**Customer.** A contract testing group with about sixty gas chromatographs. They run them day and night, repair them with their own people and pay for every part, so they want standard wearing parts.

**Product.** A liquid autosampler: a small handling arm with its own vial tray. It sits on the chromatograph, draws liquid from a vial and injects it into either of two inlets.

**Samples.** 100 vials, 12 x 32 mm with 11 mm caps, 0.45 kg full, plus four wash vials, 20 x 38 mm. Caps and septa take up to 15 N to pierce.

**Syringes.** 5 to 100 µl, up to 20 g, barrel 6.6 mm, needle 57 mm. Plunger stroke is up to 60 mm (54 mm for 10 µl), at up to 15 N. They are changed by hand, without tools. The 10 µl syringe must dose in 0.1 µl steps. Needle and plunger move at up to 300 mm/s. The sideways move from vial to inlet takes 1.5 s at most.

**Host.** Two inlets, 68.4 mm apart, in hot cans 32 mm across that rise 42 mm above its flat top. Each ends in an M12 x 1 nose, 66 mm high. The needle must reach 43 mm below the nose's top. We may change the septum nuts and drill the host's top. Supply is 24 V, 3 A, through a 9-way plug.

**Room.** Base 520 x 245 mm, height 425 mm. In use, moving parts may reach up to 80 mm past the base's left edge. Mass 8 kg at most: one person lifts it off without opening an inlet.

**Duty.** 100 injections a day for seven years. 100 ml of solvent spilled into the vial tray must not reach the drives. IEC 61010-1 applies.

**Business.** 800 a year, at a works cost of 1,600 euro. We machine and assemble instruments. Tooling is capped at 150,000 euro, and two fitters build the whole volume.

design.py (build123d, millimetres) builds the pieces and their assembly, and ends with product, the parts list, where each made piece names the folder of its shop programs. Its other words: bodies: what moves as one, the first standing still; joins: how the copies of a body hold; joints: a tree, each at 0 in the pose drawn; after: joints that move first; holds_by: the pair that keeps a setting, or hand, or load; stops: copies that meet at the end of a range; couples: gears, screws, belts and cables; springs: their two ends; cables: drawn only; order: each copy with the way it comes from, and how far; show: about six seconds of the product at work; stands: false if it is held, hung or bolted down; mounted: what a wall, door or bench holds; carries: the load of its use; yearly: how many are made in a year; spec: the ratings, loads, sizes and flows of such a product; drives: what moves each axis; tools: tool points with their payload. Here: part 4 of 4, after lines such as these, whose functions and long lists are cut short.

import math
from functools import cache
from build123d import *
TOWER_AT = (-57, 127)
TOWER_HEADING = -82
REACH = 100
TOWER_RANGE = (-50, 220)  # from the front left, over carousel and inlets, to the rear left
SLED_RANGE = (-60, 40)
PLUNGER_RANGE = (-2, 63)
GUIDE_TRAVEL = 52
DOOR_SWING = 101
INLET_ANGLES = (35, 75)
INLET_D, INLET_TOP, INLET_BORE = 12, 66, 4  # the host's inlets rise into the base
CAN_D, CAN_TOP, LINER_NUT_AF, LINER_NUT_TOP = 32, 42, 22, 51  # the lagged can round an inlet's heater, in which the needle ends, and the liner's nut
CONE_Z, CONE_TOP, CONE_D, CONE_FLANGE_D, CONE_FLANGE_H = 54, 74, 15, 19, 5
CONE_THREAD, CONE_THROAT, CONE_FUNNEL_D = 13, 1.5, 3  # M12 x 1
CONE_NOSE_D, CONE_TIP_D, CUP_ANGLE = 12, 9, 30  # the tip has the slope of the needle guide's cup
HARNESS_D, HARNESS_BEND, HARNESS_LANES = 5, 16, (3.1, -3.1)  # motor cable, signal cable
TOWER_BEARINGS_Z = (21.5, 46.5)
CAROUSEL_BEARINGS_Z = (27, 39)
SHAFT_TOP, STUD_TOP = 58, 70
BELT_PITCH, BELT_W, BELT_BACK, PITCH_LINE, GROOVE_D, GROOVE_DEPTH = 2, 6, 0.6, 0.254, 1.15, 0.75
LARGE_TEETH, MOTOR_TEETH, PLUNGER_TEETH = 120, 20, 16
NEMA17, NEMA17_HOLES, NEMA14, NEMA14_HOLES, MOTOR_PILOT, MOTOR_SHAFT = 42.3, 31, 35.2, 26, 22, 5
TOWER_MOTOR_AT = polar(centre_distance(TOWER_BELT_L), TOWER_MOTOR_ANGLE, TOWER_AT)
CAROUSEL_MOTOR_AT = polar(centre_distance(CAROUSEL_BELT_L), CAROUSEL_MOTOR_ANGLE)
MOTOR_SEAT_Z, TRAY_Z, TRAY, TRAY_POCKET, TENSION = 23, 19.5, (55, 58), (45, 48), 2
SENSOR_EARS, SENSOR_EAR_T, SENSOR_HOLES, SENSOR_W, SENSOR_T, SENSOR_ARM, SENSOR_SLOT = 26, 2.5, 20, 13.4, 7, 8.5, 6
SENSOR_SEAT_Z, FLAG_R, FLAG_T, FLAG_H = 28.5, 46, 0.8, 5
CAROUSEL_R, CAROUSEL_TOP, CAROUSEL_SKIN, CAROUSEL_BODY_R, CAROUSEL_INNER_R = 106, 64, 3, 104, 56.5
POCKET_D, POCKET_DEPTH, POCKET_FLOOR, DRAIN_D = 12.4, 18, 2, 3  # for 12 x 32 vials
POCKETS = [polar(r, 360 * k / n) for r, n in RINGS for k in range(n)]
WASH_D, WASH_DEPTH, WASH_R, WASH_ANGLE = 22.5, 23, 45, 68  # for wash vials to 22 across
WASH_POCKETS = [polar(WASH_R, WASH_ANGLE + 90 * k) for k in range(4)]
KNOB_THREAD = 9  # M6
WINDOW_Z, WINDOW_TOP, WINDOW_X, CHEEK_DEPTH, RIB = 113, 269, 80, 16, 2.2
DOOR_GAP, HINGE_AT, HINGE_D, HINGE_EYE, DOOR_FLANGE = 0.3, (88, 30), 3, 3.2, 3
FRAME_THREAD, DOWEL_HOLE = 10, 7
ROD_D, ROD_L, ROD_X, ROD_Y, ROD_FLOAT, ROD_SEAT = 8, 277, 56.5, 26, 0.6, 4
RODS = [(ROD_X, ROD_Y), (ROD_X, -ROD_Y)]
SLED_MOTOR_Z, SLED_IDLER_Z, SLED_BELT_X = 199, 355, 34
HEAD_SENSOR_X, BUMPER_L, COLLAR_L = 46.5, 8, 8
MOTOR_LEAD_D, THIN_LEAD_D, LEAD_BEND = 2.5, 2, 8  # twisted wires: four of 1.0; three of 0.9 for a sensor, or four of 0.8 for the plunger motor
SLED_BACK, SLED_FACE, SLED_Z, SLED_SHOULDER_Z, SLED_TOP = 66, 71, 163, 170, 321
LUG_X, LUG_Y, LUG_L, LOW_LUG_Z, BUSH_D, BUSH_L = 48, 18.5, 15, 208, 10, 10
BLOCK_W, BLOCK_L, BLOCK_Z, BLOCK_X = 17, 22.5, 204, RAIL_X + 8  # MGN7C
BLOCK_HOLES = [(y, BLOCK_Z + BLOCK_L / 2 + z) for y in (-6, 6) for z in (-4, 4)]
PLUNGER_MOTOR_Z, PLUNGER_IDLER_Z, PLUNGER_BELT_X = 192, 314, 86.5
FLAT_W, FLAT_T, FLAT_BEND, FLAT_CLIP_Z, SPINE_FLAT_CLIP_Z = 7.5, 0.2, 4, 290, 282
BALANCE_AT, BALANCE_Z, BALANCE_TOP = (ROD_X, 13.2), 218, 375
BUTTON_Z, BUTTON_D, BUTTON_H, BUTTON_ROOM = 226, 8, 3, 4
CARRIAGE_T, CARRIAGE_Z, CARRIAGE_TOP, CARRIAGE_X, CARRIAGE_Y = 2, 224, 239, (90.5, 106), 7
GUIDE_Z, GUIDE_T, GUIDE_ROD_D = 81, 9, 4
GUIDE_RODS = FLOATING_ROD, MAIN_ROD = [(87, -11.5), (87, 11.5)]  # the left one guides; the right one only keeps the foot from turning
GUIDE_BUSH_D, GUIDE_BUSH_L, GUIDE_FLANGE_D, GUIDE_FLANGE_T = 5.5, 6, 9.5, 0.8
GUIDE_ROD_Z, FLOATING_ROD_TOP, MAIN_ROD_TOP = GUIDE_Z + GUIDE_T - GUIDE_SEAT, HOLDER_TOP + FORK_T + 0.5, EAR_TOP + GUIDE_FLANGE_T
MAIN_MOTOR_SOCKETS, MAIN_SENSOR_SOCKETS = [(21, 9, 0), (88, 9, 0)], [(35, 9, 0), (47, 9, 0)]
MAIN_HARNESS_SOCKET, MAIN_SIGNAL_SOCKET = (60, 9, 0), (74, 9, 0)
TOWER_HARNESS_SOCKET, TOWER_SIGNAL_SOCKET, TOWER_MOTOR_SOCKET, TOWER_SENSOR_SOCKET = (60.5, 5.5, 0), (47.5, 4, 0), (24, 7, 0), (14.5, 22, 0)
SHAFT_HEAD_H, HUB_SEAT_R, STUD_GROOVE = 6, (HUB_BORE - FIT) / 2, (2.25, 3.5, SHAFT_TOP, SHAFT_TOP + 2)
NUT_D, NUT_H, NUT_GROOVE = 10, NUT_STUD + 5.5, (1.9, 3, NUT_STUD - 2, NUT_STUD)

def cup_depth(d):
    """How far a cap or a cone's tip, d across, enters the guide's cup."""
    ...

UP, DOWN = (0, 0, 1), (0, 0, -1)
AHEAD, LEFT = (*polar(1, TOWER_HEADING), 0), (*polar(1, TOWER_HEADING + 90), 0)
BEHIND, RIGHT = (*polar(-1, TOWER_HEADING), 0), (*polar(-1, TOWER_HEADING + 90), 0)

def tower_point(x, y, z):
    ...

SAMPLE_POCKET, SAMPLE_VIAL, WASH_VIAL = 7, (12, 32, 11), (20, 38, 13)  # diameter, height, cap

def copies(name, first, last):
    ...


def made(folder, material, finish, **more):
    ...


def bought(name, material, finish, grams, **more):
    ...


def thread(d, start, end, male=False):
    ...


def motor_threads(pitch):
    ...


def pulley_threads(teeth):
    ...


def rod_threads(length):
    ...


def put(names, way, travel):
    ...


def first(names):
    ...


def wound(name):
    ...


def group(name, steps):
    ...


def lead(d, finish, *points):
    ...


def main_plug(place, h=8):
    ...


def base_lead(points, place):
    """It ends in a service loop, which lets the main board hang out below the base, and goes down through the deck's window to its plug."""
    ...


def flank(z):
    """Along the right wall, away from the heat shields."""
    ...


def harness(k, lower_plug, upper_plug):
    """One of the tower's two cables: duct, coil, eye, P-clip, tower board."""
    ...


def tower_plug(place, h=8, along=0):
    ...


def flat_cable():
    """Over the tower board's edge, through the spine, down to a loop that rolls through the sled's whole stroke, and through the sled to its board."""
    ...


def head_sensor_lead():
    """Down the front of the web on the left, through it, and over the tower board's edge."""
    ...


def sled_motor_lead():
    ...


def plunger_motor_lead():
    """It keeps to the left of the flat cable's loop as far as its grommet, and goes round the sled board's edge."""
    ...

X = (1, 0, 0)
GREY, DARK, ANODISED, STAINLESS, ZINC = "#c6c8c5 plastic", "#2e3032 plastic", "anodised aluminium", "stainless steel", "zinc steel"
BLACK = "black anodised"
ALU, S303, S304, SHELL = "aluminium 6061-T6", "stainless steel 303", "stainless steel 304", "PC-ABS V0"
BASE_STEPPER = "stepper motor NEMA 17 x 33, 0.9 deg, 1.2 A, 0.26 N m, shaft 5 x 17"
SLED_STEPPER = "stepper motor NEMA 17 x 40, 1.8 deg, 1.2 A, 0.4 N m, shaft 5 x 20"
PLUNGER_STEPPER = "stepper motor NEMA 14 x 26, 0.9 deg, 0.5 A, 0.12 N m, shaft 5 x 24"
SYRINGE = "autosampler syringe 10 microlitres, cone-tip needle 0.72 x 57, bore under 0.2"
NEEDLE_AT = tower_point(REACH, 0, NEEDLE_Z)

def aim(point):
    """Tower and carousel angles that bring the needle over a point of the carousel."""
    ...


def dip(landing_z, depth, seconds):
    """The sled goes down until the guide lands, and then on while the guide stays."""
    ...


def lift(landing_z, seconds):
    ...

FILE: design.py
VIAL_LANDING = round(CAROUSEL_TOP - POCKET_DEPTH + SAMPLE_VIAL[1] - cup_depth(SAMPLE_VIAL[2]), 2)
WASH_LANDING = round(CAROUSEL_TOP - WASH_DEPTH + WASH_VIAL[1] - cup_depth(WASH_VIAL[2]), 2)
INLET_LANDING = round(CONE_TOP - cup_depth(CONE_TIP_D), 2)

product = {
    "name": "Liquid autosampler with swivelling syringe tower",
    "yearly": 800,
    "pieces": {
        "Chassis": made("chassis", "aluminium A356", "cast aluminium"),
        "Base housing": made("base_housing", "PP V0", GREY),  # its well must withstand solvents
        "Bottom cover": made("bottom_cover", "galvanised steel DX51D", ZINC),
        "Mount": made("mount", "mild steel S235", ZINC),
        "Heat shield": made("heat_shield", S304, STAINLESS),
        "Harness duct": made("harness_duct", "PA12", DARK),
        "Harness guide": made("harness_guide", "PA12", DARK),
        "Inlet cover": made("inlet_cover", "aluminium 5052-H32", BLACK),
        "Inlet cone": made("inlet_cone", S303, STAINLESS, threads=[thread(INLET_D, (0, 0, 0), (0, 0, CONE_THREAD))]),
        "Spindle": made("spindle", S303, STAINLESS),
        "Carousel shaft": made("carousel_shaft", S303, STAINLESS, threads=[thread(6, (0, 0, STUD_TOP), (0, 0, STUD_GROOVE[3]), True)]),
        "Tower spacer": made("tower_spacer", ALU, "aluminium"),
        "Carousel spacer": made("carousel_spacer", ALU, "aluminium"),
        "Carousel sleeve": made("carousel_sleeve", S303, STAINLESS),
        "Large pulley": made("large_pulley", ALU, ANODISED),
        "Home flag": made("home_flag", S304, STAINLESS),
        "Hub": made("hub", ALU, ANODISED),
        "Carousel": made("carousel", "PP", DARK),
        "Knob": made("knob", ALU, BLACK, threads=[thread(6, (0, 0, 0), (0, 0, KNOB_THREAD))]),
        "Neck": made("neck", ALU, "#bfc1bf paint"),
        "Tower foot": made("tower_foot", ALU, ANODISED),
        "Tower head": made("tower_head", ALU, ANODISED),
        "Spine": made("spine", "aluminium 6063-T6", ANODISED),
        "Idler nut": made("idler_nut", ALU, "aluminium"),
        "Sled idler post": made("sled_idler_post", ALU, "aluminium"),
        "Plunger idler post": made("plunger_idler_post", ALU, "aluminium"),
        "Left shell": made("left_shell", SHELL, GREY),
        "Right shell": made("right_shell", SHELL, GREY),
        "Door": made("door", "PC", "clear"),
        "Sled": made("sled", ALU, BLACK),
        "Belt bracket": made("belt_bracket", S304, STAINLESS),
        "Belt jaw": made("belt_jaw", ALU, "aluminium"),
        "Syringe holder": made("syringe_holder", ALU, ANODISED),
        "Barrel clip": made("barrel_clip", "stainless spring steel 301", STAINLESS, flexible=True),
        "Plunger carriage": made("plunger_carriage", ALU, BLACK, threads=[thread(5, (REACH, 0, CARRIAGE_TOP), (REACH, 0, BUTTON_Z + BUTTON_ROOM))]),
        "Belt clamp": made("belt_clamp", S304, STAINLESS),
        "Plunger nut": made("plunger_nut", S303, STAINLESS, threads=[thread(5, (0, 0, 0), (0, 0, NUT_GROOVE[2]), True)]),
        "Plunger flag": made("plunger_flag", S304, STAINLESS),
        "Guide flag": made("guide_flag", S304, STAINLESS),
        "Needle guide": made("needle_guide", S303, STAINLESS),  # it stands on the hot septum nut
        "Guide rod": made("guide_rod", S303, STAINLESS, threads=rod_threads(FLOATING_ROD_TOP - GUIDE_ROD_Z)),
        "Main guide rod": made("main_guide_rod", S303, STAINLESS, threads=rod_threads(MAIN_ROD_TOP - GUIDE_ROD_Z)),
        "Guide fork": made("guide_fork", "acetal (POM)", "white plastic"),
        "Guide spring": made("guide_spring", S304, STAINLESS),
        "Balance spring": made("balance_spring", S304, STAINLESS),
        "Main board": made("main_board", "FR4", "green"),
        "Tower board": made("tower_board", "FR4", "green"),
        "Sled board": made("sled_board", "FR4", "green"),
        "Base motor": bought(BASE_STEPPER, "steel", "black paint", 214, threads=motor_threads(NEMA17_HOLES)),
        "Base motor shaft": bought(BASE_STEPPER, "steel", "steel", 6),
        "Sled motor": bought(SLED_STEPPER, "steel", "black paint", 272, threads=motor_threads(NEMA17_HOLES)),
        "Sled motor shaft": bought(SLED_STEPPER, "steel", "steel", 8),
        "Plunger motor": bought(PLUNGER_STEPPER, "steel", "black paint", 114, threads=motor_threads(NEMA14_HOLES)),
        "Plunger motor shaft": bought(PLUNGER_STEPPER, "steel", "steel", 6),
        "Motor pulley": bought("timing pulley GT2, 20 teeth, bore 5, short hub, 12.5 long", "aluminium", "aluminium", 4, threads=pulley_threads(MOTOR_TEETH)),
        "Plunger pulley": bought("timing pulley GT2, 16 teeth, bore 5, short hub, 12.5 long", "aluminium", "aluminium", 3, threads=pulley_threads(PLUNGER_TEETH)),
        "Sled idler": bought("idler pulley GT2, 20 teeth, with ball bearings", "aluminium", "aluminium", 3),
        "Sled idler core": bought("idler pulley GT2, 20 teeth, with ball bearings", "steel", "steel", 1),
        "Plunger idler": bought("idler pulley GT2, 16 teeth, with ball bearings", "aluminium", "aluminium", 2),
        "Plunger idler core": bought("idler pulley GT2, 16 teeth, with ball bearings", "steel", "steel", 1),
        "Tower belt": bought("timing belt GT2 320 x 6", "rubber", "black rubber", 3),
        "Carousel belt": bought("timing belt GT2 420 x 6", "rubber", "black rubber", 4),
        "Sled belt": bought("timing belt GT2 352 x 6", "rubber", "black rubber", 3),
        "Plunger belt": bought("timing belt GT2 276 x 6", "rubber", "black rubber", 2),
        "Tower outer ring": {"bought": "BEARING 6805"},
        "Tower inner ring": {"bought": "BEARING 6805"},
        "Carousel outer ring": {"bought": "BEARING 6001"},
        "Carousel inner ring": {"bought": "BEARING 6001"},
        "Tower circlip": bought("flat-wire retaining ring for a 37 bore, 1.5 thick, without lugs", "spring steel", "blackened steel", 4, flexible=True),
        "Carousel circlip": bought("flat-wire retaining ring for a 28 bore, 1.2 thick, without lugs", "spring steel", "blackened steel", 2, flexible=True),
        "Wave spring": bought("wave washer 25.4 x 28.6, free 3, 40 N at 2", "spring steel", "steel", 1, flexible=True),
        "Sled rod": bought("hardened ground shaft 8 h6 x 277, one end tapped M4", "hardened shaft steel", "chrome", 108, threads=[thread(4, (0, 0, 0), (0, 0, FRAME_THREAD))]),
        "Hinge rod": bought("ground stainless shaft 3 h6 x 278", "stainless steel", STAINLESS, 15),
        "Bush": bought("polymer plain bearing 8 x 10 x 10, E10 inside once pressed in", "acetal (POM)", "#d9d2a8 plastic", 0.4),
        "Guide bush": bought("flanged polymer plain bearing 4 x 5.5 x 6, flange 9.5, E10 inside once pressed in", "acetal (POM)", "#d9d2a8 plastic", 0.15),
        "Stop collar": bought("shaft collar 8 x 15 x 8", "steel", ZINC, 8, threads=[thread(4, (-7.5, 0, COLLAR_L / 2), (-ROD_D / 2, 0, COLLAR_L / 2))]),
        "Sled bumper": bought("polyurethane buffer ring 7.7 x 14 x 8", "rubber", "black rubber", 1),
        "Swivel bumper": bought("polyurethane buffer ring 3.7 x 7 x 4", "rubber", "black rubber", 0.2),
        "Grommet": bought("oval grommet for a slot of 11 x 7 in a wall of 5", "rubber", "black rubber", 0.3),
        "Harness grommet": bought("oval grommet for a slot of 11 x 7 in a wall of 4", "rubber", "black rubber", 0.3),
        "Screw plug": bought("ribbed blanking plug 7.8 x 3", "LDPE", GREY, 0.1),  # its ribs are not drawn
        "Ribbon clip": bought("self-adhesive clamp for flat cable to 8 wide", "PA6", "white plastic", 0.2),
        "Cable clip": bought("P-clip 4.8 for M3", "PA6", "white plastic", 0.4),
        "Rail": bought("miniature linear guide MGN7C, rail 100", "steel", "steel", 22),
        "Rail block": bought("miniature linear guide MGN7C, rail 100", "steel", "steel", 10, threads=[thread(2, (8, y, z - BLOCK_Z), (5.5, y, z - BLOCK_Z)) for y, z in BLOCK_HOLES]),
        "Home sensor": bought("slotted optical sensor 5 V 15 mA, slot 6, with lead", "PC", "black plastic", 3),
        "Board sensor": bought("slotted optical sensor ITR9608-F, 5 V 17 mA", "PC", "black plastic", 0.6),
        "Host socket": bought("D-sub DE-9 board plug, 5 A a pin", "steel", "steel", 8),
        "Motor socket": bought("JST PH 4-way header with plug, 2 A", "PA6", "white plastic", 0.4),
        "Sensor socket": bought("JST PH 3-way header with plug, 2 A", "PA6", "white plastic", 0.3),
        "Harness socket": bought("JST PHD 8-way header with plug, 3 A", "PA6", "white plastic", 0.6),
        "Signal socket": bought("JST GH 7-way header with plug, 1 A", "PA6", "white plastic", 0.3),
        "Harness side socket": bought("JST PHD 8-way side header with plug, 3 A", "PA6", "white plastic", 0.7),
        "Signal side socket": bought("JST GH 7-way side header with plug, 1 A", "PA6", "white plastic", 0.3),
        "Flat socket": bought("flat cable socket FH12, 14-way, 0.5 A a contact", "PA6", "#d8cfb0 plastic", 0.2),
        "Plunger socket": bought("JST GH 4-way side header with plug, 1 A", "PA6", "white plastic", 0.2),
        "Tower board spacer": bought("spacer 3.2 x 6 x 4", "PA6", "white plastic", 0.1),
        "Spring spacer": bought("spacer 3.2 x 5 x 15", "brass", "nickel", 1.4),
        "Sled board spacer": bought("spacer 3.2 x 6 x 3", "PA6", "white plastic", 0.1),
        "Syringe barrel": bought(SYRINGE, "glass", "clear", 8),  # with its steel needle, whose bore is not drawn
        "Syringe plunger": bought(SYRINGE, "stainless steel", STAINLESS, 1),
        "Sample vial": bought("crimp vial 2 mL, 12 x 32", "glass", "clear", 3, prop=True),
        "Wash vial": bought("wash vial 5 mL, 20 x 38", "glass", "clear", 8, prop=True),
        "Host inlet": bought("top of the gas chromatograph's inlet in its lagged can, M12 x 1", "stainless steel", STAINLESS, 110,  # part of the host; heater and gas lines are not drawn
                             threads=[thread(INLET_D, (0, 0, INLET_TOP), (0, 0, LINER_NUT_TOP + 1), True)]),
        "Septum": bought("inlet septum 11 x 3, pre-pierced", "silicone", "#b5482f rubber", 0.3),  # its slit closes by itself and is drawn open
        "Magnet": {"bought": "MAGNET 6x3"},
        "Shell insert": {"bought": "INSERT M4x6"},
        "Mount dowel": bought("locating pin 6 m6 x 16, collar 9 x 1, tapered nose", "hardened shaft steel", "steel", 3),
        "Pulley dowel": bought("hardened dowel pin ISO 8734 2 x 8", "hardened shaft steel", "steel", 0.2),
        "Stop pin": bought("hardened dowel pin ISO 8734 4 x 12", "hardened shaft steel", "steel", 1.2),
        "Bumper pin": bought("hardened dowel pin ISO 8734 5 x 10", "hardened shaft steel", "steel", 1.5),
        "Hub pin": {"bought": "ISO2338 4x12"},
        "Hub key": bought("parallel key DIN 6885 A 3 x 3 x 8", "steel", "steel", 0.5),
        "Hub washer": {"bought": "ISO7089 M6"},
        "Hub nut": {"bought": "ISO4035 M6"},
        "Spine dowel": {"bought": "ISO2338 3x12"},
        "Spring pin": {"bought": "ISO2338 2x12"},
        "Plunger stop": {"bought": "ISO2338 3x14"},
        # Set screws, the hub's nut, and the screws in pulleys, idlers, sled, carriage and guide, have a locking patch
        "Mount screw": {"bought": "ISO4762 M4x30"},
        "Chassis screw": {"bought": "ISO7380 M4x8"},
        "Duct screw": {"bought": "ISO7380 M3x8"},
        "Rod screw": {"bought": "ISO10642 M4x12"},
        "Jack screw": {"bought": "ISO4762 M3x20"},
        "Hinge set screw": {"bought": "ISO4026 M3x5"},
        "Housing screw": {"bought": "TAPPING 3.9x19"},
        "Cover screw": {"bought": "TAPPING 3.9x13"},
        "Nose screw": {"bought": "TAPPING 2.9x9.5"},
        "Floor screw": {"bought": "TAPPING 2.9x9.5"},
        "Pulley screw": {"bought": "ISO7380 M2.5x10"},
        "Flag screw": {"bought": "ISO7045 M2x6"},
        "Pulley set screw": {"bought": "ISO4026 M3x4"},
        "Neck set screw": {"bought": "ISO4026 M5x10"},
        "Collar set screw": {"bought": "ISO4026 M4x4"},
        "Motor screw": {"bought": "ISO7380 M3x8"},
        "Sensor screw": {"bought": "ISO7380 M3x6"},
        "Board screw": {"bought": "ISO7380 M3x8"},
        "Tower board screw": {"bought": "ISO7380 M3x12"},
        "Cable clip screw": {"bought": "ISO7380 M3x12"},
        "Harness guide screw": {"bought": "ISO7380 M3x10"},
        "Neck screw": {"bought": "ISO4762 M4x16"},
        "Spine screw": {"bought": "ISO4762 M4x12"},
        "Sled idler screw": {"bought": "ISO4762 M3x25"},
        "Plunger idler screw": {"bought": "ISO4762 M3x25"},
        "Spring screw": {"bought": "ISO4762 M3x20"},
        "Shell screw": {"bought": "ISO4762 M4x70"},
        "Bracket screw": {"bought": "ISO4762 M3x5"},
        "Jaw screw": {"bought": "ISO7380 M3x6"},
        "Rail screw": {"bought": "ISO4762 M2x6"},
        "Holder screw": {"bought": "ISO4762 M3x12"},
        "Clip screw": bought("knurled thumb screw M3 x 5, head 10", "stainless steel", STAINLESS, 2.4, threads=[thread(3, (0, 0, 0), (0, 0, -5), True)]),
        "Carriage screw": {"bought": "ISO7045 M2x4"},
        "Clamp screw": {"bought": "ISO7045 M2x4"},
        "Guide screw": {"bought": "ISO7045 M2x4"},
        "Guide washer": bought("large washer 2.2 x 6 x 0.8", "stainless steel", STAINLESS, 0.15),
        "Seat washer": {"bought": "ISO7089 M4"},
        "Fork screw": {"bought": "ISO7045 M2x8"},
        "Foot screw": {"bought": "ISO7045 M2x6"},
    },
    "bodies": {
        "frame": ["Chassis-1"],
        "carousel": ["Carousel shaft-1", *copies("Carousel inner ring", 1, 2), "Large pulley-2", *copies("Pulley screw", 4, 6), "Pulley dowel-2", "Home flag-2",
                     *copies("Flag screw", 3, 4), "Carousel sleeve-1", "Hub-1", "Hub pin-1", "Hub key-1", "Hub washer-1", "Hub nut-1", "Carousel-1", "Knob-1", "Sample vial-1", "Wash vial-1"],
        "tower": ["Spindle-1", *copies("Tower inner ring", 1, 2), "Wave spring-1", "Large pulley-1", *copies("Pulley screw", 1, 3), "Pulley dowel-1", "Home flag-1",
                  *copies("Flag screw", 1, 2), "Stop pin-1", "Swivel bumper-1", "Neck-1", *copies("Neck set screw", 1, 2), "Tower foot-1", *copies("Neck screw", 1, 4), "Spine-1", "Tower head-1",
                  *copies("Spine screw", 1, 4), *copies("Spine dowel", 1, 4), *copies("Sled rod", 1, 2), "Stop collar-1", "Collar set screw-1", *copies("Sled bumper", 1, 2),
                  "Sled motor-1", *copies("Motor screw", 9, 12), "Sled idler post-1", "Sled idler core-1", "Sled idler screw-1", "Sled belt-1", "Home sensor-3",
                  *copies("Sensor screw", 5, 6), "Tower board-1", *copies("Tower board spacer", 1, 4), *copies("Tower board screw", 1, 2), "Motor socket-3", "Sensor socket-3",
                  "Harness side socket-1", "Flat socket-1", *copies("Harness grommet", 1, 2), "Harness guide-1", "Harness guide screw-1", *copies("Cable clip", 1, 2),
                  *copies("Cable clip screw", 1, 2), "Balance spring-1", "Spring pin-1", "Hinge rod-1", "Magnet-2", "Right shell-1", "Left shell-1",
                  "Shell insert-1", "Shell screw-1", "Nose screw-1", "Floor screw-1", *copies("Screw plug", 1, 3),
                  *copies("Rod screw", 1, 2), "Idler nut-1", "Jack screw-1", "Hinge set screw-1", "Signal side socket-1", "Ribbon clip-1"],
        "door": ["Door-1", "Magnet-1"],
        "sled": ["Sled-1", *copies("Bush", 1, 3), "Belt bracket-1", *copies("Bracket screw", 1, 2), "Belt jaw-1", *copies("Jaw screw", 1, 2), "Spring screw-1", "Spring spacer-1",
                 *copies("Grommet", 1, 2), "Ribbon clip-2", "Rail-1",
                 *copies("Rail screw", 1, 5), "Plunger stop-1", "Plunger motor-1", *copies("Motor screw", 13, 16), "Plunger idler post-1", "Plunger idler core-1",
                 "Plunger idler screw-1", "Plunger belt-1", "Sled board-1", *copies("Sled board spacer", 1, 2), *copies("Board screw", 5, 6), *copies("Board sensor", 1, 2),
                 "Flat socket-2", "Plunger socket-1", "Syringe holder-1", *copies("Holder screw", 1, 2), "Barrel clip-1", "Clip screw-1", "Syringe barrel-1",
                 *copies("Guide bush", 1, 2), "Guide fork-1", "Fork screw-1", "Seat washer-1"],
        "plunger": ["Plunger carriage-1", "Rail block-1", *copies("Carriage screw", 1, 4), "Belt clamp-1", *copies("Clamp screw", 1, 3), "Plunger flag-1", "Plunger nut-1", "Syringe plunger-1"],
        "guide": ["Needle guide-1", "Guide rod-1", "Main guide rod-1", *copies("Foot screw", 1, 2), *copies("Guide screw", 1, 2), "Guide washer-1", *copies("Guide spring", 1, 2), "Guide flag-1"],
        "tower rotor": ["Base motor shaft-1", "Motor pulley-1", "Pulley set screw-1"],
        "carousel rotor": ["Base motor shaft-2", "Motor pulley-2", "Pulley set screw-2"],
        "sled rotor": ["Sled motor shaft-1", "Motor pulley-3", "Pulley set screw-3"],
        "plunger rotor": ["Plunger motor shaft-1", "Plunger pulley-1", "Pulley set screw-4"],
        "sled idler": ["Sled idler-1"],
        "plunger idler": ["Plunger idler-1"],
    },
    "joins": [
        *[[name, "Mount-1", "press"] for name in copies("Mount dowel", 1, 2)], *[[name, "Chassis-1", "press"] for name in copies("Bumper pin", 1, 2)],
        ["Swivel bumper-1", "Stop pin-1", "press"], *[[name, "Syringe holder-1", "press"] for name in copies("Guide bush", 1, 2)],
        ["Ribbon clip-1", "Spine-1", "glue"], ["Ribbon clip-2", "Sled-1", "glue"], *[[name, "Spine-1", "snap"] for name in copies("Harness grommet", 1, 2)],
        ["Inlet cover-1", "Base housing-1", "rests"], *[[name, "Bottom cover-1", "rests"] for name in copies("Heat shield", 1, 2)],
        ["Grommet-1", "Sled-1", "snap"], ["Grommet-2", "Sled-1", "snap"], ["Tower circlip-1", "Chassis-1", "snap"], ["Carousel circlip-1", "Chassis-1", "snap"],
        ["Tower inner ring-2", "Spindle-1", "press"],
        ["Pulley dowel-1", "Spindle-1", "press"], ["Pulley dowel-2", "Carousel shaft-1", "press"], ["Stop pin-1", "Large pulley-1", "press"], ["Hub pin-1", "Hub-1", "press"],
        ["Sample vial-1", "Carousel-1", "rests"], ["Wash vial-1", "Carousel-1", "rests"],
        *[[name, "Spine-1", "press"] for name in copies("Spine dowel", 1, 4)],
        ["Spring pin-1", "Tower head-1", "rests"],
        *[[name, "Sled rod-1", "press"] for name in copies("Sled bumper", 1, 2)],
        ["Shell insert-1", "Right shell-1", "press"],  # knurled, and melted in
        *[[name, "Left shell-1", "press"] for name in copies("Screw plug", 1, 3)], ["Magnet-2", "Right shell-1", "glue"], ["Magnet-1", "Door-1", "glue"],
        *[[name, "Sled-1", "press"] for name in [*copies("Bush", 1, 3), "Plunger stop-1"]],
        *[[name, "Main board-1", "solder"] for name in ["Host socket-1", *copies("Motor socket", 1, 2), *copies("Sensor socket", 1, 2), "Harness socket-1", "Signal socket-1"]],
        *[[name, "Tower board-1", "solder"] for name in ["Motor socket-3", "Sensor socket-3", "Harness side socket-1", "Signal side socket-1", "Flat socket-1"]],
        *[[name, "Sled board-1", "solder"] for name in [*copies("Board sensor", 1, 2), "Flat socket-2", "Plunger socket-1"]],
    ],
    "joints": [
        {"name": "carousel", "type": "hinge", "on": "frame", "moves": "carousel", "at": [0, 0, CAROUSEL_BEARINGS_Z[1]], "axis": UP},
        {"name": "tower", "type": "hinge", "on": "frame", "moves": "tower", "at": [*TOWER_AT, TOWER_BEARINGS_Z[1]], "axis": UP, "range": TOWER_RANGE},
        {"name": "sled", "type": "slide", "on": "tower", "moves": "sled", "at": tower_point(*RODS[0], LOW_LUG_Z), "axis": UP, "range": SLED_RANGE,
         "after": {"tower": INLET_ANGLES[0] - TOWER_HEADING, "guide": GUIDE_TRAVEL}},  # it goes right down only over an inlet, where the guide stays on the cone
        {"name": "plunger", "type": "slide", "on": "sled", "moves": "plunger", "at": tower_point(BLOCK_X, 0, BLOCK_Z), "axis": UP, "range": PLUNGER_RANGE},
        {"name": "guide", "type": "slide", "on": "sled", "moves": "guide", "at": tower_point(*MAIN_ROD, SLED_Z), "axis": UP,
         "range": [0, GUIDE_TRAVEL]},
        {"name": "door", "type": "hinge", "on": "tower", "moves": "door", "at": tower_point(*HINGE_AT, WINDOW_Z), "axis": UP, "range": [0, DOOR_SWING], "holds_by": ["Magnet-1", "Magnet-2"]},
        {"name": "tower rotor", "type": "hinge", "on": "frame", "moves": "tower rotor", "at": [*TOWER_MOTOR_AT, MOTOR_SEAT_Z], "axis": UP},
        {"name": "carousel rotor", "type": "hinge", "on": "frame", "moves": "carousel rotor", "at": [*CAROUSEL_MOTOR_AT, MOTOR_SEAT_Z], "axis": UP},
        {"name": "sled rotor", "type": "hinge", "on": "tower", "moves": "sled rotor", "at": tower_point(SLED_BELT_X, 0, SLED_MOTOR_Z), "axis": AHEAD},
        {"name": "sled idler", "type": "hinge", "on": "tower", "moves": "sled idler", "at": tower_point(SLED_BELT_X, 0, SLED_IDLER_Z), "axis": AHEAD},
        {"name": "plunger rotor", "type": "hinge", "on": "sled", "moves": "plunger rotor", "at": tower_point(PLUNGER_BELT_X, 0, PLUNGER_MOTOR_Z), "axis": AHEAD},
        {"name": "plunger idler", "type": "hinge", "on": "sled", "moves": "plunger idler", "at": tower_point(PLUNGER_BELT_X, 0, PLUNGER_IDLER_Z), "axis": AHEAD},
    ],
    "stops": [
        {"joint": "sled", "at": SLED_RANGE[0], "between": ["Sled-1", "Sled bumper-1"]}, {"joint": "sled", "at": SLED_RANGE[1], "between": ["Sled-1", "Sled bumper-2"]},
        {"joint": "plunger", "at": PLUNGER_RANGE[0], "between": ["Plunger carriage-1", "Syringe holder-1"]},
        {"joint": "plunger", "at": PLUNGER_RANGE[1], "between": ["Plunger carriage-1", "Plunger stop-1"]},
        {"joint": "guide", "at": 0, "between": ["Guide washer-1", "Guide bush-2"]}, {"joint": "guide", "at": GUIDE_TRAVEL, "between": ["Needle guide-1", "Syringe holder-1"]},
        {"joint": "door", "at": 0, "between": ["Door-1", "Right shell-1"]}, {"joint": "door", "at": DOOR_SWING, "between": ["Door-1", "Left shell-1"]},
    ],
    "couples": [
        {"follows": "tower rotor", "drive": "tower", "between": ["Motor pulley-1", "Large pulley-1"], "belt": "Tower belt-1"},
        {"follows": "carousel rotor", "drive": "carousel", "between": ["Motor pulley-2", "Large pulley-2"], "belt": "Carousel belt-1"},
        # Jaw and carriage are no wheels: each is clamped to a straight run of its belt, and the ratio is in degrees a mm
        {"follows": "sled rotor", "drive": "sled", "between": ["Motor pulley-3", "Belt jaw-1"], "belt": "Sled belt-1", "ratio": 360 / (MOTOR_TEETH * BELT_PITCH)},
        {"follows": "sled idler", "drive": "sled rotor", "between": ["Sled idler-1", "Motor pulley-3"], "belt": "Sled belt-1"},
        {"follows": "plunger rotor", "drive": "plunger", "between": ["Plunger pulley-1", "Plunger carriage-1"], "belt": "Plunger belt-1", "ratio": 360 / (PLUNGER_TEETH * BELT_PITCH)},
        {"follows": "plunger idler", "drive": "plunger rotor", "between": ["Plunger idler-1", "Plunger pulley-1"], "belt": "Plunger belt-1"},
    ],
    # Ratings at low speed: 70% of the motor's holding torque through its belt; peak is 90% of it. They fall as the speed rises
    "drives": [
        {"joint": "tower", "by": ["Base motor-1", "Base motor shaft-1"], "rated": 1.1, "peak": 1.4, "speed": 120, "brake": False},
        {"joint": "carousel", "by": ["Base motor-2", "Base motor shaft-2"], "rated": 1.1, "peak": 1.4, "speed": 90, "brake": False},
        {"joint": "sled", "by": ["Sled motor-1", "Sled motor shaft-1"], "rated": 44, "peak": 56, "speed": 300, "brake": False},
        {"joint": "plunger", "by": ["Plunger motor-1", "Plunger motor shaft-1"], "rated": 16, "peak": 21, "speed": 300, "brake": False},
    ],
    "tools": [{"on": "Syringe barrel-1", "at": NEEDLE_AT, "payload_kg": 0.02}, {"on": "Carousel-1", "at": [0, 0, CAROUSEL_TOP], "payload_kg": 0.45}],
    "springs": [
        {"copy": "Balance spring-1", "from": ["tower", tower_point(*BALANCE_AT, BALANCE_TOP - 2)], "to": ["sled", tower_point(*BALANCE_AT, BALANCE_Z + 2.5)]},
        *[{"copy": name, "from": ["sled", tower_point(*at, SLED_Z - GUIDE_FLANGE_T)], "to": ["guide", tower_point(*at, GUIDE_Z + GUIDE_T)]} for name, at in zip(copies("Guide spring", 1, 2), GUIDE_RODS)],
    ],
    # Supply: 24 V, 3 A from the host by the D-sub plug, through a fuse and a reverse diode on the main board; the chassis is earthed through the mount's screws.
    # 24 V feeds four TMC2226 drivers (1.2 A a phase; plunger 0.5 A, whose shunts end at 0.72 A peak). 5 V, 0.5 A from a converter feeds controller, memory, bus, buzzer and sensors.
    # Tower and carousel motors and their home sensors: own leads to the main board.
    # Two PUR spiral cables, 5 across, run through duct and spindle to the tower board: 8 x 0.14 mm2 for sled and plunger phases, and 6 x 0.14 mm2, screened, for 5 V and the sensors.
    # Their cores, 0.95 across, suit both plugs. They are free from duct to P-clips, and their coil takes the swivel by winding up and unwinding, 135 deg each way from mid-range.
    # Sled motor and sled home sensor: own leads to the tower board.
    # Plunger motor, plunger and guide sensors and mode switch: sled board, then the 14-way flat cable (contacts on one side, no twist) to the tower board.
    # In it each phase wire has two conductors and two contacts: 1 A together.
    # Stop: the host holds the run line low; when it lets go, all four drivers are off. There are no brakes or encoders.
    "cables": [
        lead(MOTOR_LEAD_D, "black rubber", *base_lead([(-81, TOWER_MOTOR_AT[1] + NEMA17 / 2, 53)], MAIN_MOTOR_SOCKETS[0])),
        lead(MOTOR_LEAD_D, "black rubber", *base_lead([(CAROUSEL_MOTOR_AT[0] + NEMA17 / 2, 136, 53), (64, 136, 53), *flank(53), (-14, 270, 53)], MAIN_MOTOR_SOCKETS[1])),
        lead(THIN_LEAD_D, "grey rubber", *base_lead([(TOWER_AT[0] + FLAG_R, TOWER_AT[1] - SENSOR_T / 2, 31), (-11, 104, 32), (57, 104, 32), *flank(50),
                                                     (4, 255, 50), (-30, 255, 53), (-67, 255, 53)], MAIN_SENSOR_SOCKETS[0])),
        lead(THIN_LEAD_D, "grey rubber", *base_lead([(SENSOR_T / 2, FLAG_R, 31), (20, 46, 32), (60, 98, 32), (63, 122, 32), *flank(47.5),
                                                     (4, 259, 47.5), (-30, 259, 53), (-55, 259, 53)], MAIN_SENSOR_SOCKETS[1])),
        lead(HARNESS_D, "black rubber", *harness(0, main_plug(MAIN_HARNESS_SOCKET, 9), tower_plug(TOWER_HARNESS_SOCKET, 2.5, -5))),
        lead(HARNESS_D, "grey rubber", *harness(1, main_plug(MAIN_SIGNAL_SOCKET, 7.3), tower_plug(TOWER_SIGNAL_SOCKET, 2.5, -3.5))),
        lead(MOTOR_LEAD_D, "black rubber", *sled_motor_lead()),
        lead(THIN_LEAD_D, "grey rubber", *head_sensor_lead()),
        lead(FLAT_T, "#d8862b plastic", *flat_cable()),
        lead(THIN_LEAD_D, "black rubber", *plunger_motor_lead()),
    ],
    "order": [
        group("spindle", [first("Spindle-1"), put(["Tower outer ring-2", "Tower inner ring-2"], DOWN, 40), put("Pulley dowel-1", DOWN, 10)]),  # pressed by its inner ring
        group("carousel shaft", [first("Carousel shaft-1"), put("Pulley dowel-2", DOWN, 10)]),
        group("tower pulley", [first("Large pulley-1"), put("Stop pin-1", UP, 15), put("Swivel bumper-1", UP, 10), put("Home flag-1", UP, 10), put(copies("Flag screw", 1, 2), UP, 12)]),
        group("carousel pulley", [first("Large pulley-2"), put("Home flag-2", UP, 10), put(copies("Flag screw", 3, 4), UP, 12)]),
        *[group(name, [first([f"Base motor-{k}", f"Base motor shaft-{k}"]), put(f"Motor pulley-{k}", DOWN, 20), put(f"Pulley set screw-{k}", X, 25)])
          for k, name in ((1, "tower drive"), (2, "carousel drive"))],  # a gauge sets each pulley off its motor's face, within 0.2
        group("main board", [first("Main board-1"), put(["Host socket-1", *copies("Motor socket", 1, 2), *copies("Sensor socket", 1, 2), "Harness socket-1", "Signal socket-1"], UP, 15)]),
        group("hub", [first("Hub-1"), put("Hub pin-1", UP, 15)]),

        group("base", [
            first("Chassis-1"), put(copies("Bumper pin", 1, 2), DOWN, 25),
            put(["Tower outer ring-1", "Tower inner ring-1"], UP, 40), put("Tower spacer-1", UP, 35), put("@spindle", UP, 45), put("Tower circlip-1", UP, 35),
            put(["Carousel outer ring-1", "Carousel inner ring-1"], UP, 30), put(["Carousel spacer-1", "Carousel sleeve-1"], UP, 20),
            put(["Carousel outer ring-2", "Carousel inner ring-2"], UP, 15), put("Carousel circlip-1", UP, 8),
            put("@carousel shaft", DOWN, 75), {"put": ["Hub key-1"], "path": [[0, 3, 0], [0, 0, 25]]}, put("Wave spring-1", DOWN, 20),
            put("@tower pulley", DOWN, 25), put("@carousel pulley", DOWN, 25), put(copies("Pulley screw", 1, 6), DOWN, 20),
            put("@tower drive", UP, 50), put("@carousel drive", UP, 50), wound("Tower belt-1"), wound("Carousel belt-1"), put(copies("Motor screw", 1, 8), DOWN, 20),
            put(copies("Home sensor", 1, 2), UP, 40), put(copies("Sensor screw", 1, 4), UP, 40),
            put("Harness duct-1", DOWN, 40), put(copies("Duct screw", 1, 2), DOWN, 20),  # the cables' straight ends are first fed down the spindle and snapped into it
            put("@main board", DOWN, 30), put(copies("Board screw", 1, 4), DOWN, 20),  # all its plugs go in now, from above
            put("Base housing-1", UP, 90), put(copies("Housing screw", 1, 4), DOWN, 40),
            put("Bottom cover-1", DOWN, 40), put([*copies("Cover screw", 1, 3), *copies("Chassis screw", 1, 3)], DOWN, 20), put(copies("Heat shield", 1, 2), UP, 60),
            put("@hub", UP, 45), put("Hub washer-1", UP, 15), put("Hub nut-1", UP, 15)]),
        group("mount", [first("Mount-1"), put(copies("Mount dowel", 1, 2), UP, 20)]),
        first(copies("Host inlet", 1, 2)), put(copies("Septum", 1, 2), UP, 15), put(copies("Inlet cone", 1, 2), UP, 25),
        put("@mount", UP, 80), put("@base", UP, 80), put(copies("Mount screw", 1, 2), UP, 65),
        put("Inlet cover-1", UP, 25), put("Carousel-1", UP, 50), put("Knob-1", UP, 25),
        group("plunger drive", [first(["Plunger motor-1", "Plunger motor shaft-1"]), put("Plunger pulley-1", AHEAD, 20), put("Pulley set screw-4", LEFT, 25)]),
        group("sled board", [first("Sled board-1"), put([*copies("Board sensor", 1, 2), "Flat socket-2", "Plunger socket-1"], AHEAD, 15)]),
        group("holder", [first("Syringe holder-1"), put("Guide bush-1", DOWN, 30), put("Guide bush-2", UP, 15), put("Guide fork-1", UP, 50), put("Fork screw-1", UP, 55)]),
        group("sled", [
            first("Sled-1"), put("Bush-1", DOWN, 60), put(copies("Bush", 2, 3), UP, 15), put("Plunger stop-1", AHEAD, 15), put(copies("Grommet", 1, 2), AHEAD, 10), put("Ribbon clip-2", BEHIND, 25),
            put("Belt bracket-1", BEHIND, 25), put(copies("Bracket screw", 1, 2), BEHIND, 45), put("Spring spacer-1", BEHIND, 25), put("Spring screw-1", BEHIND, 45),
            put(["Rail-1", "Rail block-1"], AHEAD, 25), put(copies("Rail screw", 1, 5), AHEAD, 25),
            put("Plunger carriage-1", AHEAD, 20), put(copies("Carriage screw", 1, 4), AHEAD, 35),
            put("Plunger idler post-1", AHEAD, 40), put(["Plunger idler-1", "Plunger idler core-1"], AHEAD, 30), put("Plunger idler screw-1", AHEAD, 45),
            put("@plunger drive", BEHIND, 60), wound("Plunger belt-1"), put(copies("Motor screw", 13, 16), AHEAD, 30),
            put("Belt clamp-1", LEFT, 35), put(copies("Clamp screw", 1, 2), LEFT, 35),
            put(copies("Sled board spacer", 1, 2), AHEAD, 40), put("@sled board", AHEAD, 40), put(copies("Board screw", 5, 6), AHEAD, 40),
            put("Plunger flag-1", AHEAD, 30), put("Clamp screw-3", UP, 12),
            put("@holder", AHEAD, 40), put(copies("Holder screw", 1, 2), BEHIND, 45),
            put(["Syringe barrel-1", "Syringe plunger-1"], AHEAD, 15), put("Plunger nut-1", UP, 20), put("Barrel clip-1", AHEAD, 10), put("Clip screw-1", AHEAD, 12),
            group("guide", [first("Needle guide-1"), put(["Guide rod-1", "Main guide rod-1"], UP, 10), put(copies("Foot screw", 1, 2), DOWN, 15),
                            put(copies("Guide spring", 1, 2), UP, 135), put("Seat washer-1", UP, 25)]),
            put("@guide", DOWN, 140),
            {"put": ["Guide flag-1", "Guide washer-1"], "path": [[0, 0, 8], [30 * v for v in AHEAD]]}, {"put": copies("Guide screw", 1, 2), "path": [[0, 0, 9], [25 * v for v in AHEAD]]}]),
        group("sled drive", [first(["Sled motor-1", "Sled motor shaft-1"]), put("Motor pulley-3", AHEAD, 20), put("Pulley set screw-3", LEFT, 25)]),
        group("tower board", [first("Tower board-1"), put(["Motor socket-3", "Sensor socket-3", "Harness side socket-1", "Signal side socket-1", "Flat socket-1"], BEHIND, 15)]),
        group("head", [first("Tower head-1"), put("Home sensor-3", DOWN, 15), put(copies("Sensor screw", 5, 6), DOWN, 20)]),
        group("spine", [
            first("Spine-1"), put(copies("Spine dowel", 1, 2), DOWN, 12), put(copies("Spine dowel", 3, 4), UP, 12),
            put("@sled drive", BEHIND, 45), put(copies("Motor screw", 9, 12), AHEAD, 25), put([*copies("Harness grommet", 1, 2), "Ribbon clip-1"], AHEAD, 20),
            put("Harness guide-1", RIGHT, 20), put("Harness guide screw-1", RIGHT, 20),
            put(copies("Tower board spacer", 1, 2), BEHIND, 25), put("@tower board", BEHIND, 25), put(copies("Tower board screw", 1, 2), BEHIND, 25)]),
        group("tower", [
            first("Neck-1"), put("Tower foot-1", UP, 10), put(copies("Neck screw", 1, 4), UP, 20), put("@spine", UP, 15), put(copies("Spine screw", 1, 2), DOWN, 55),
            put(copies("Sled rod", 1, 2), UP, 280), put(copies("Rod screw", 1, 2), DOWN, 50), put("Stop collar-1", UP, 250), put("Collar set screw-1", LEFT, 15), put("Sled bumper-1", UP, 245),
            put("@sled", UP, 300), put("Idler nut-1", BEHIND, 25), put("Sled idler post-1", AHEAD, 20), put(["Sled idler-1", "Sled idler core-1"], AHEAD, 15), put("Sled idler screw-1", AHEAD, 30),
            wound("Sled belt-1"), {"put": ["Belt jaw-1"], "path": [[1.5 * v for v in RIGHT], [12.5 * v for v in AHEAD], [0, 0, 110]]}, put(copies("Jaw screw", 1, 2), LEFT, 35),
            put("Sled bumper-2", UP, 25), put("@head", UP, 25), put(copies("Spine screw", 3, 4), UP, 20), put("Jack screw-1", UP, 30), put("Balance spring-1", UP, 165), put("Spring pin-1", UP, 8)]),
        put("@tower", UP, 40), put(copies("Neck set screw", 1, 2), BEHIND, 30),  # the coil is drawn out to pass the neck, and springs back
        put(copies("Tower board spacer", 3, 4), BEHIND, 25), put(copies("Cable clip", 1, 2), BEHIND, 25), put(copies("Cable clip screw", 1, 2), BEHIND, 25),  # tightened with the tower at mid-range
        group("door", [first("Door-1"), put("Magnet-1", BEHIND, 30)]), put("@door", AHEAD, 40), put("Hinge rod-1", UP, 285), put("Hinge set screw-1", RIGHT, 15),
        group("right shell", [first("Right shell-1"), put("Shell insert-1", LEFT, 55), put("Magnet-2", LEFT, 45)]),
        put("@right shell", RIGHT, 70), put("Left shell-1", LEFT, 70), put(["Shell screw-1", "Nose screw-1", "Floor screw-1"], LEFT, 85), put(copies("Screw plug", 1, 3), LEFT, 15),
        put(["Sample vial-1", "Wash vial-1"], UP, 45),
    ],
    "show": [
        {"move": aim(POCKETS[SAMPLE_POCKET]), "seconds": 0.8}, *dip(VIAL_LANDING, 28, 0.4), {"move": {"plunger": 55}, "seconds": 0.7}, *lift(VIAL_LANDING, 0.3),
        {"move": {"tower": INLET_ANGLES[0] - TOWER_HEADING, "carousel": aim(WASH_POCKETS[0])["carousel"]}, "seconds": 0.8},
        *dip(INLET_LANDING, 50.8, 0.4), {"move": {"plunger": 0}, "seconds": 0.3}, *lift(INLET_LANDING, 0.3),
        {"move": aim(WASH_POCKETS[0]), "seconds": 0.8}, *dip(WASH_LANDING, 30, 0.3), {"move": {"plunger": 40}, "seconds": 0.3}, {"move": {"plunger": 0}, "seconds": 0.2}, *lift(WASH_LANDING, 0.3),
        {"move": {"tower": 0, "carousel": 180}, "seconds": 1.2},
    ],
    "stands": False,
    "mounted": ["Mount-1", *copies("Host inlet", 1, 2)],  # the host's three button screws, which hold the mount, are not drawn
    "carries": [{"on": ["Carousel-1"], "newtons": 4.5}],
    "spec": {"size": [470, 220, 400], "grams": 7000, "volts": 24, "watts": 40,
             "loads": [{"joint": "tower", "newton_metres": 1.4}, {"joint": "sled", "newtons": 56}, {"joint": "plunger", "newtons": 21}]},
}
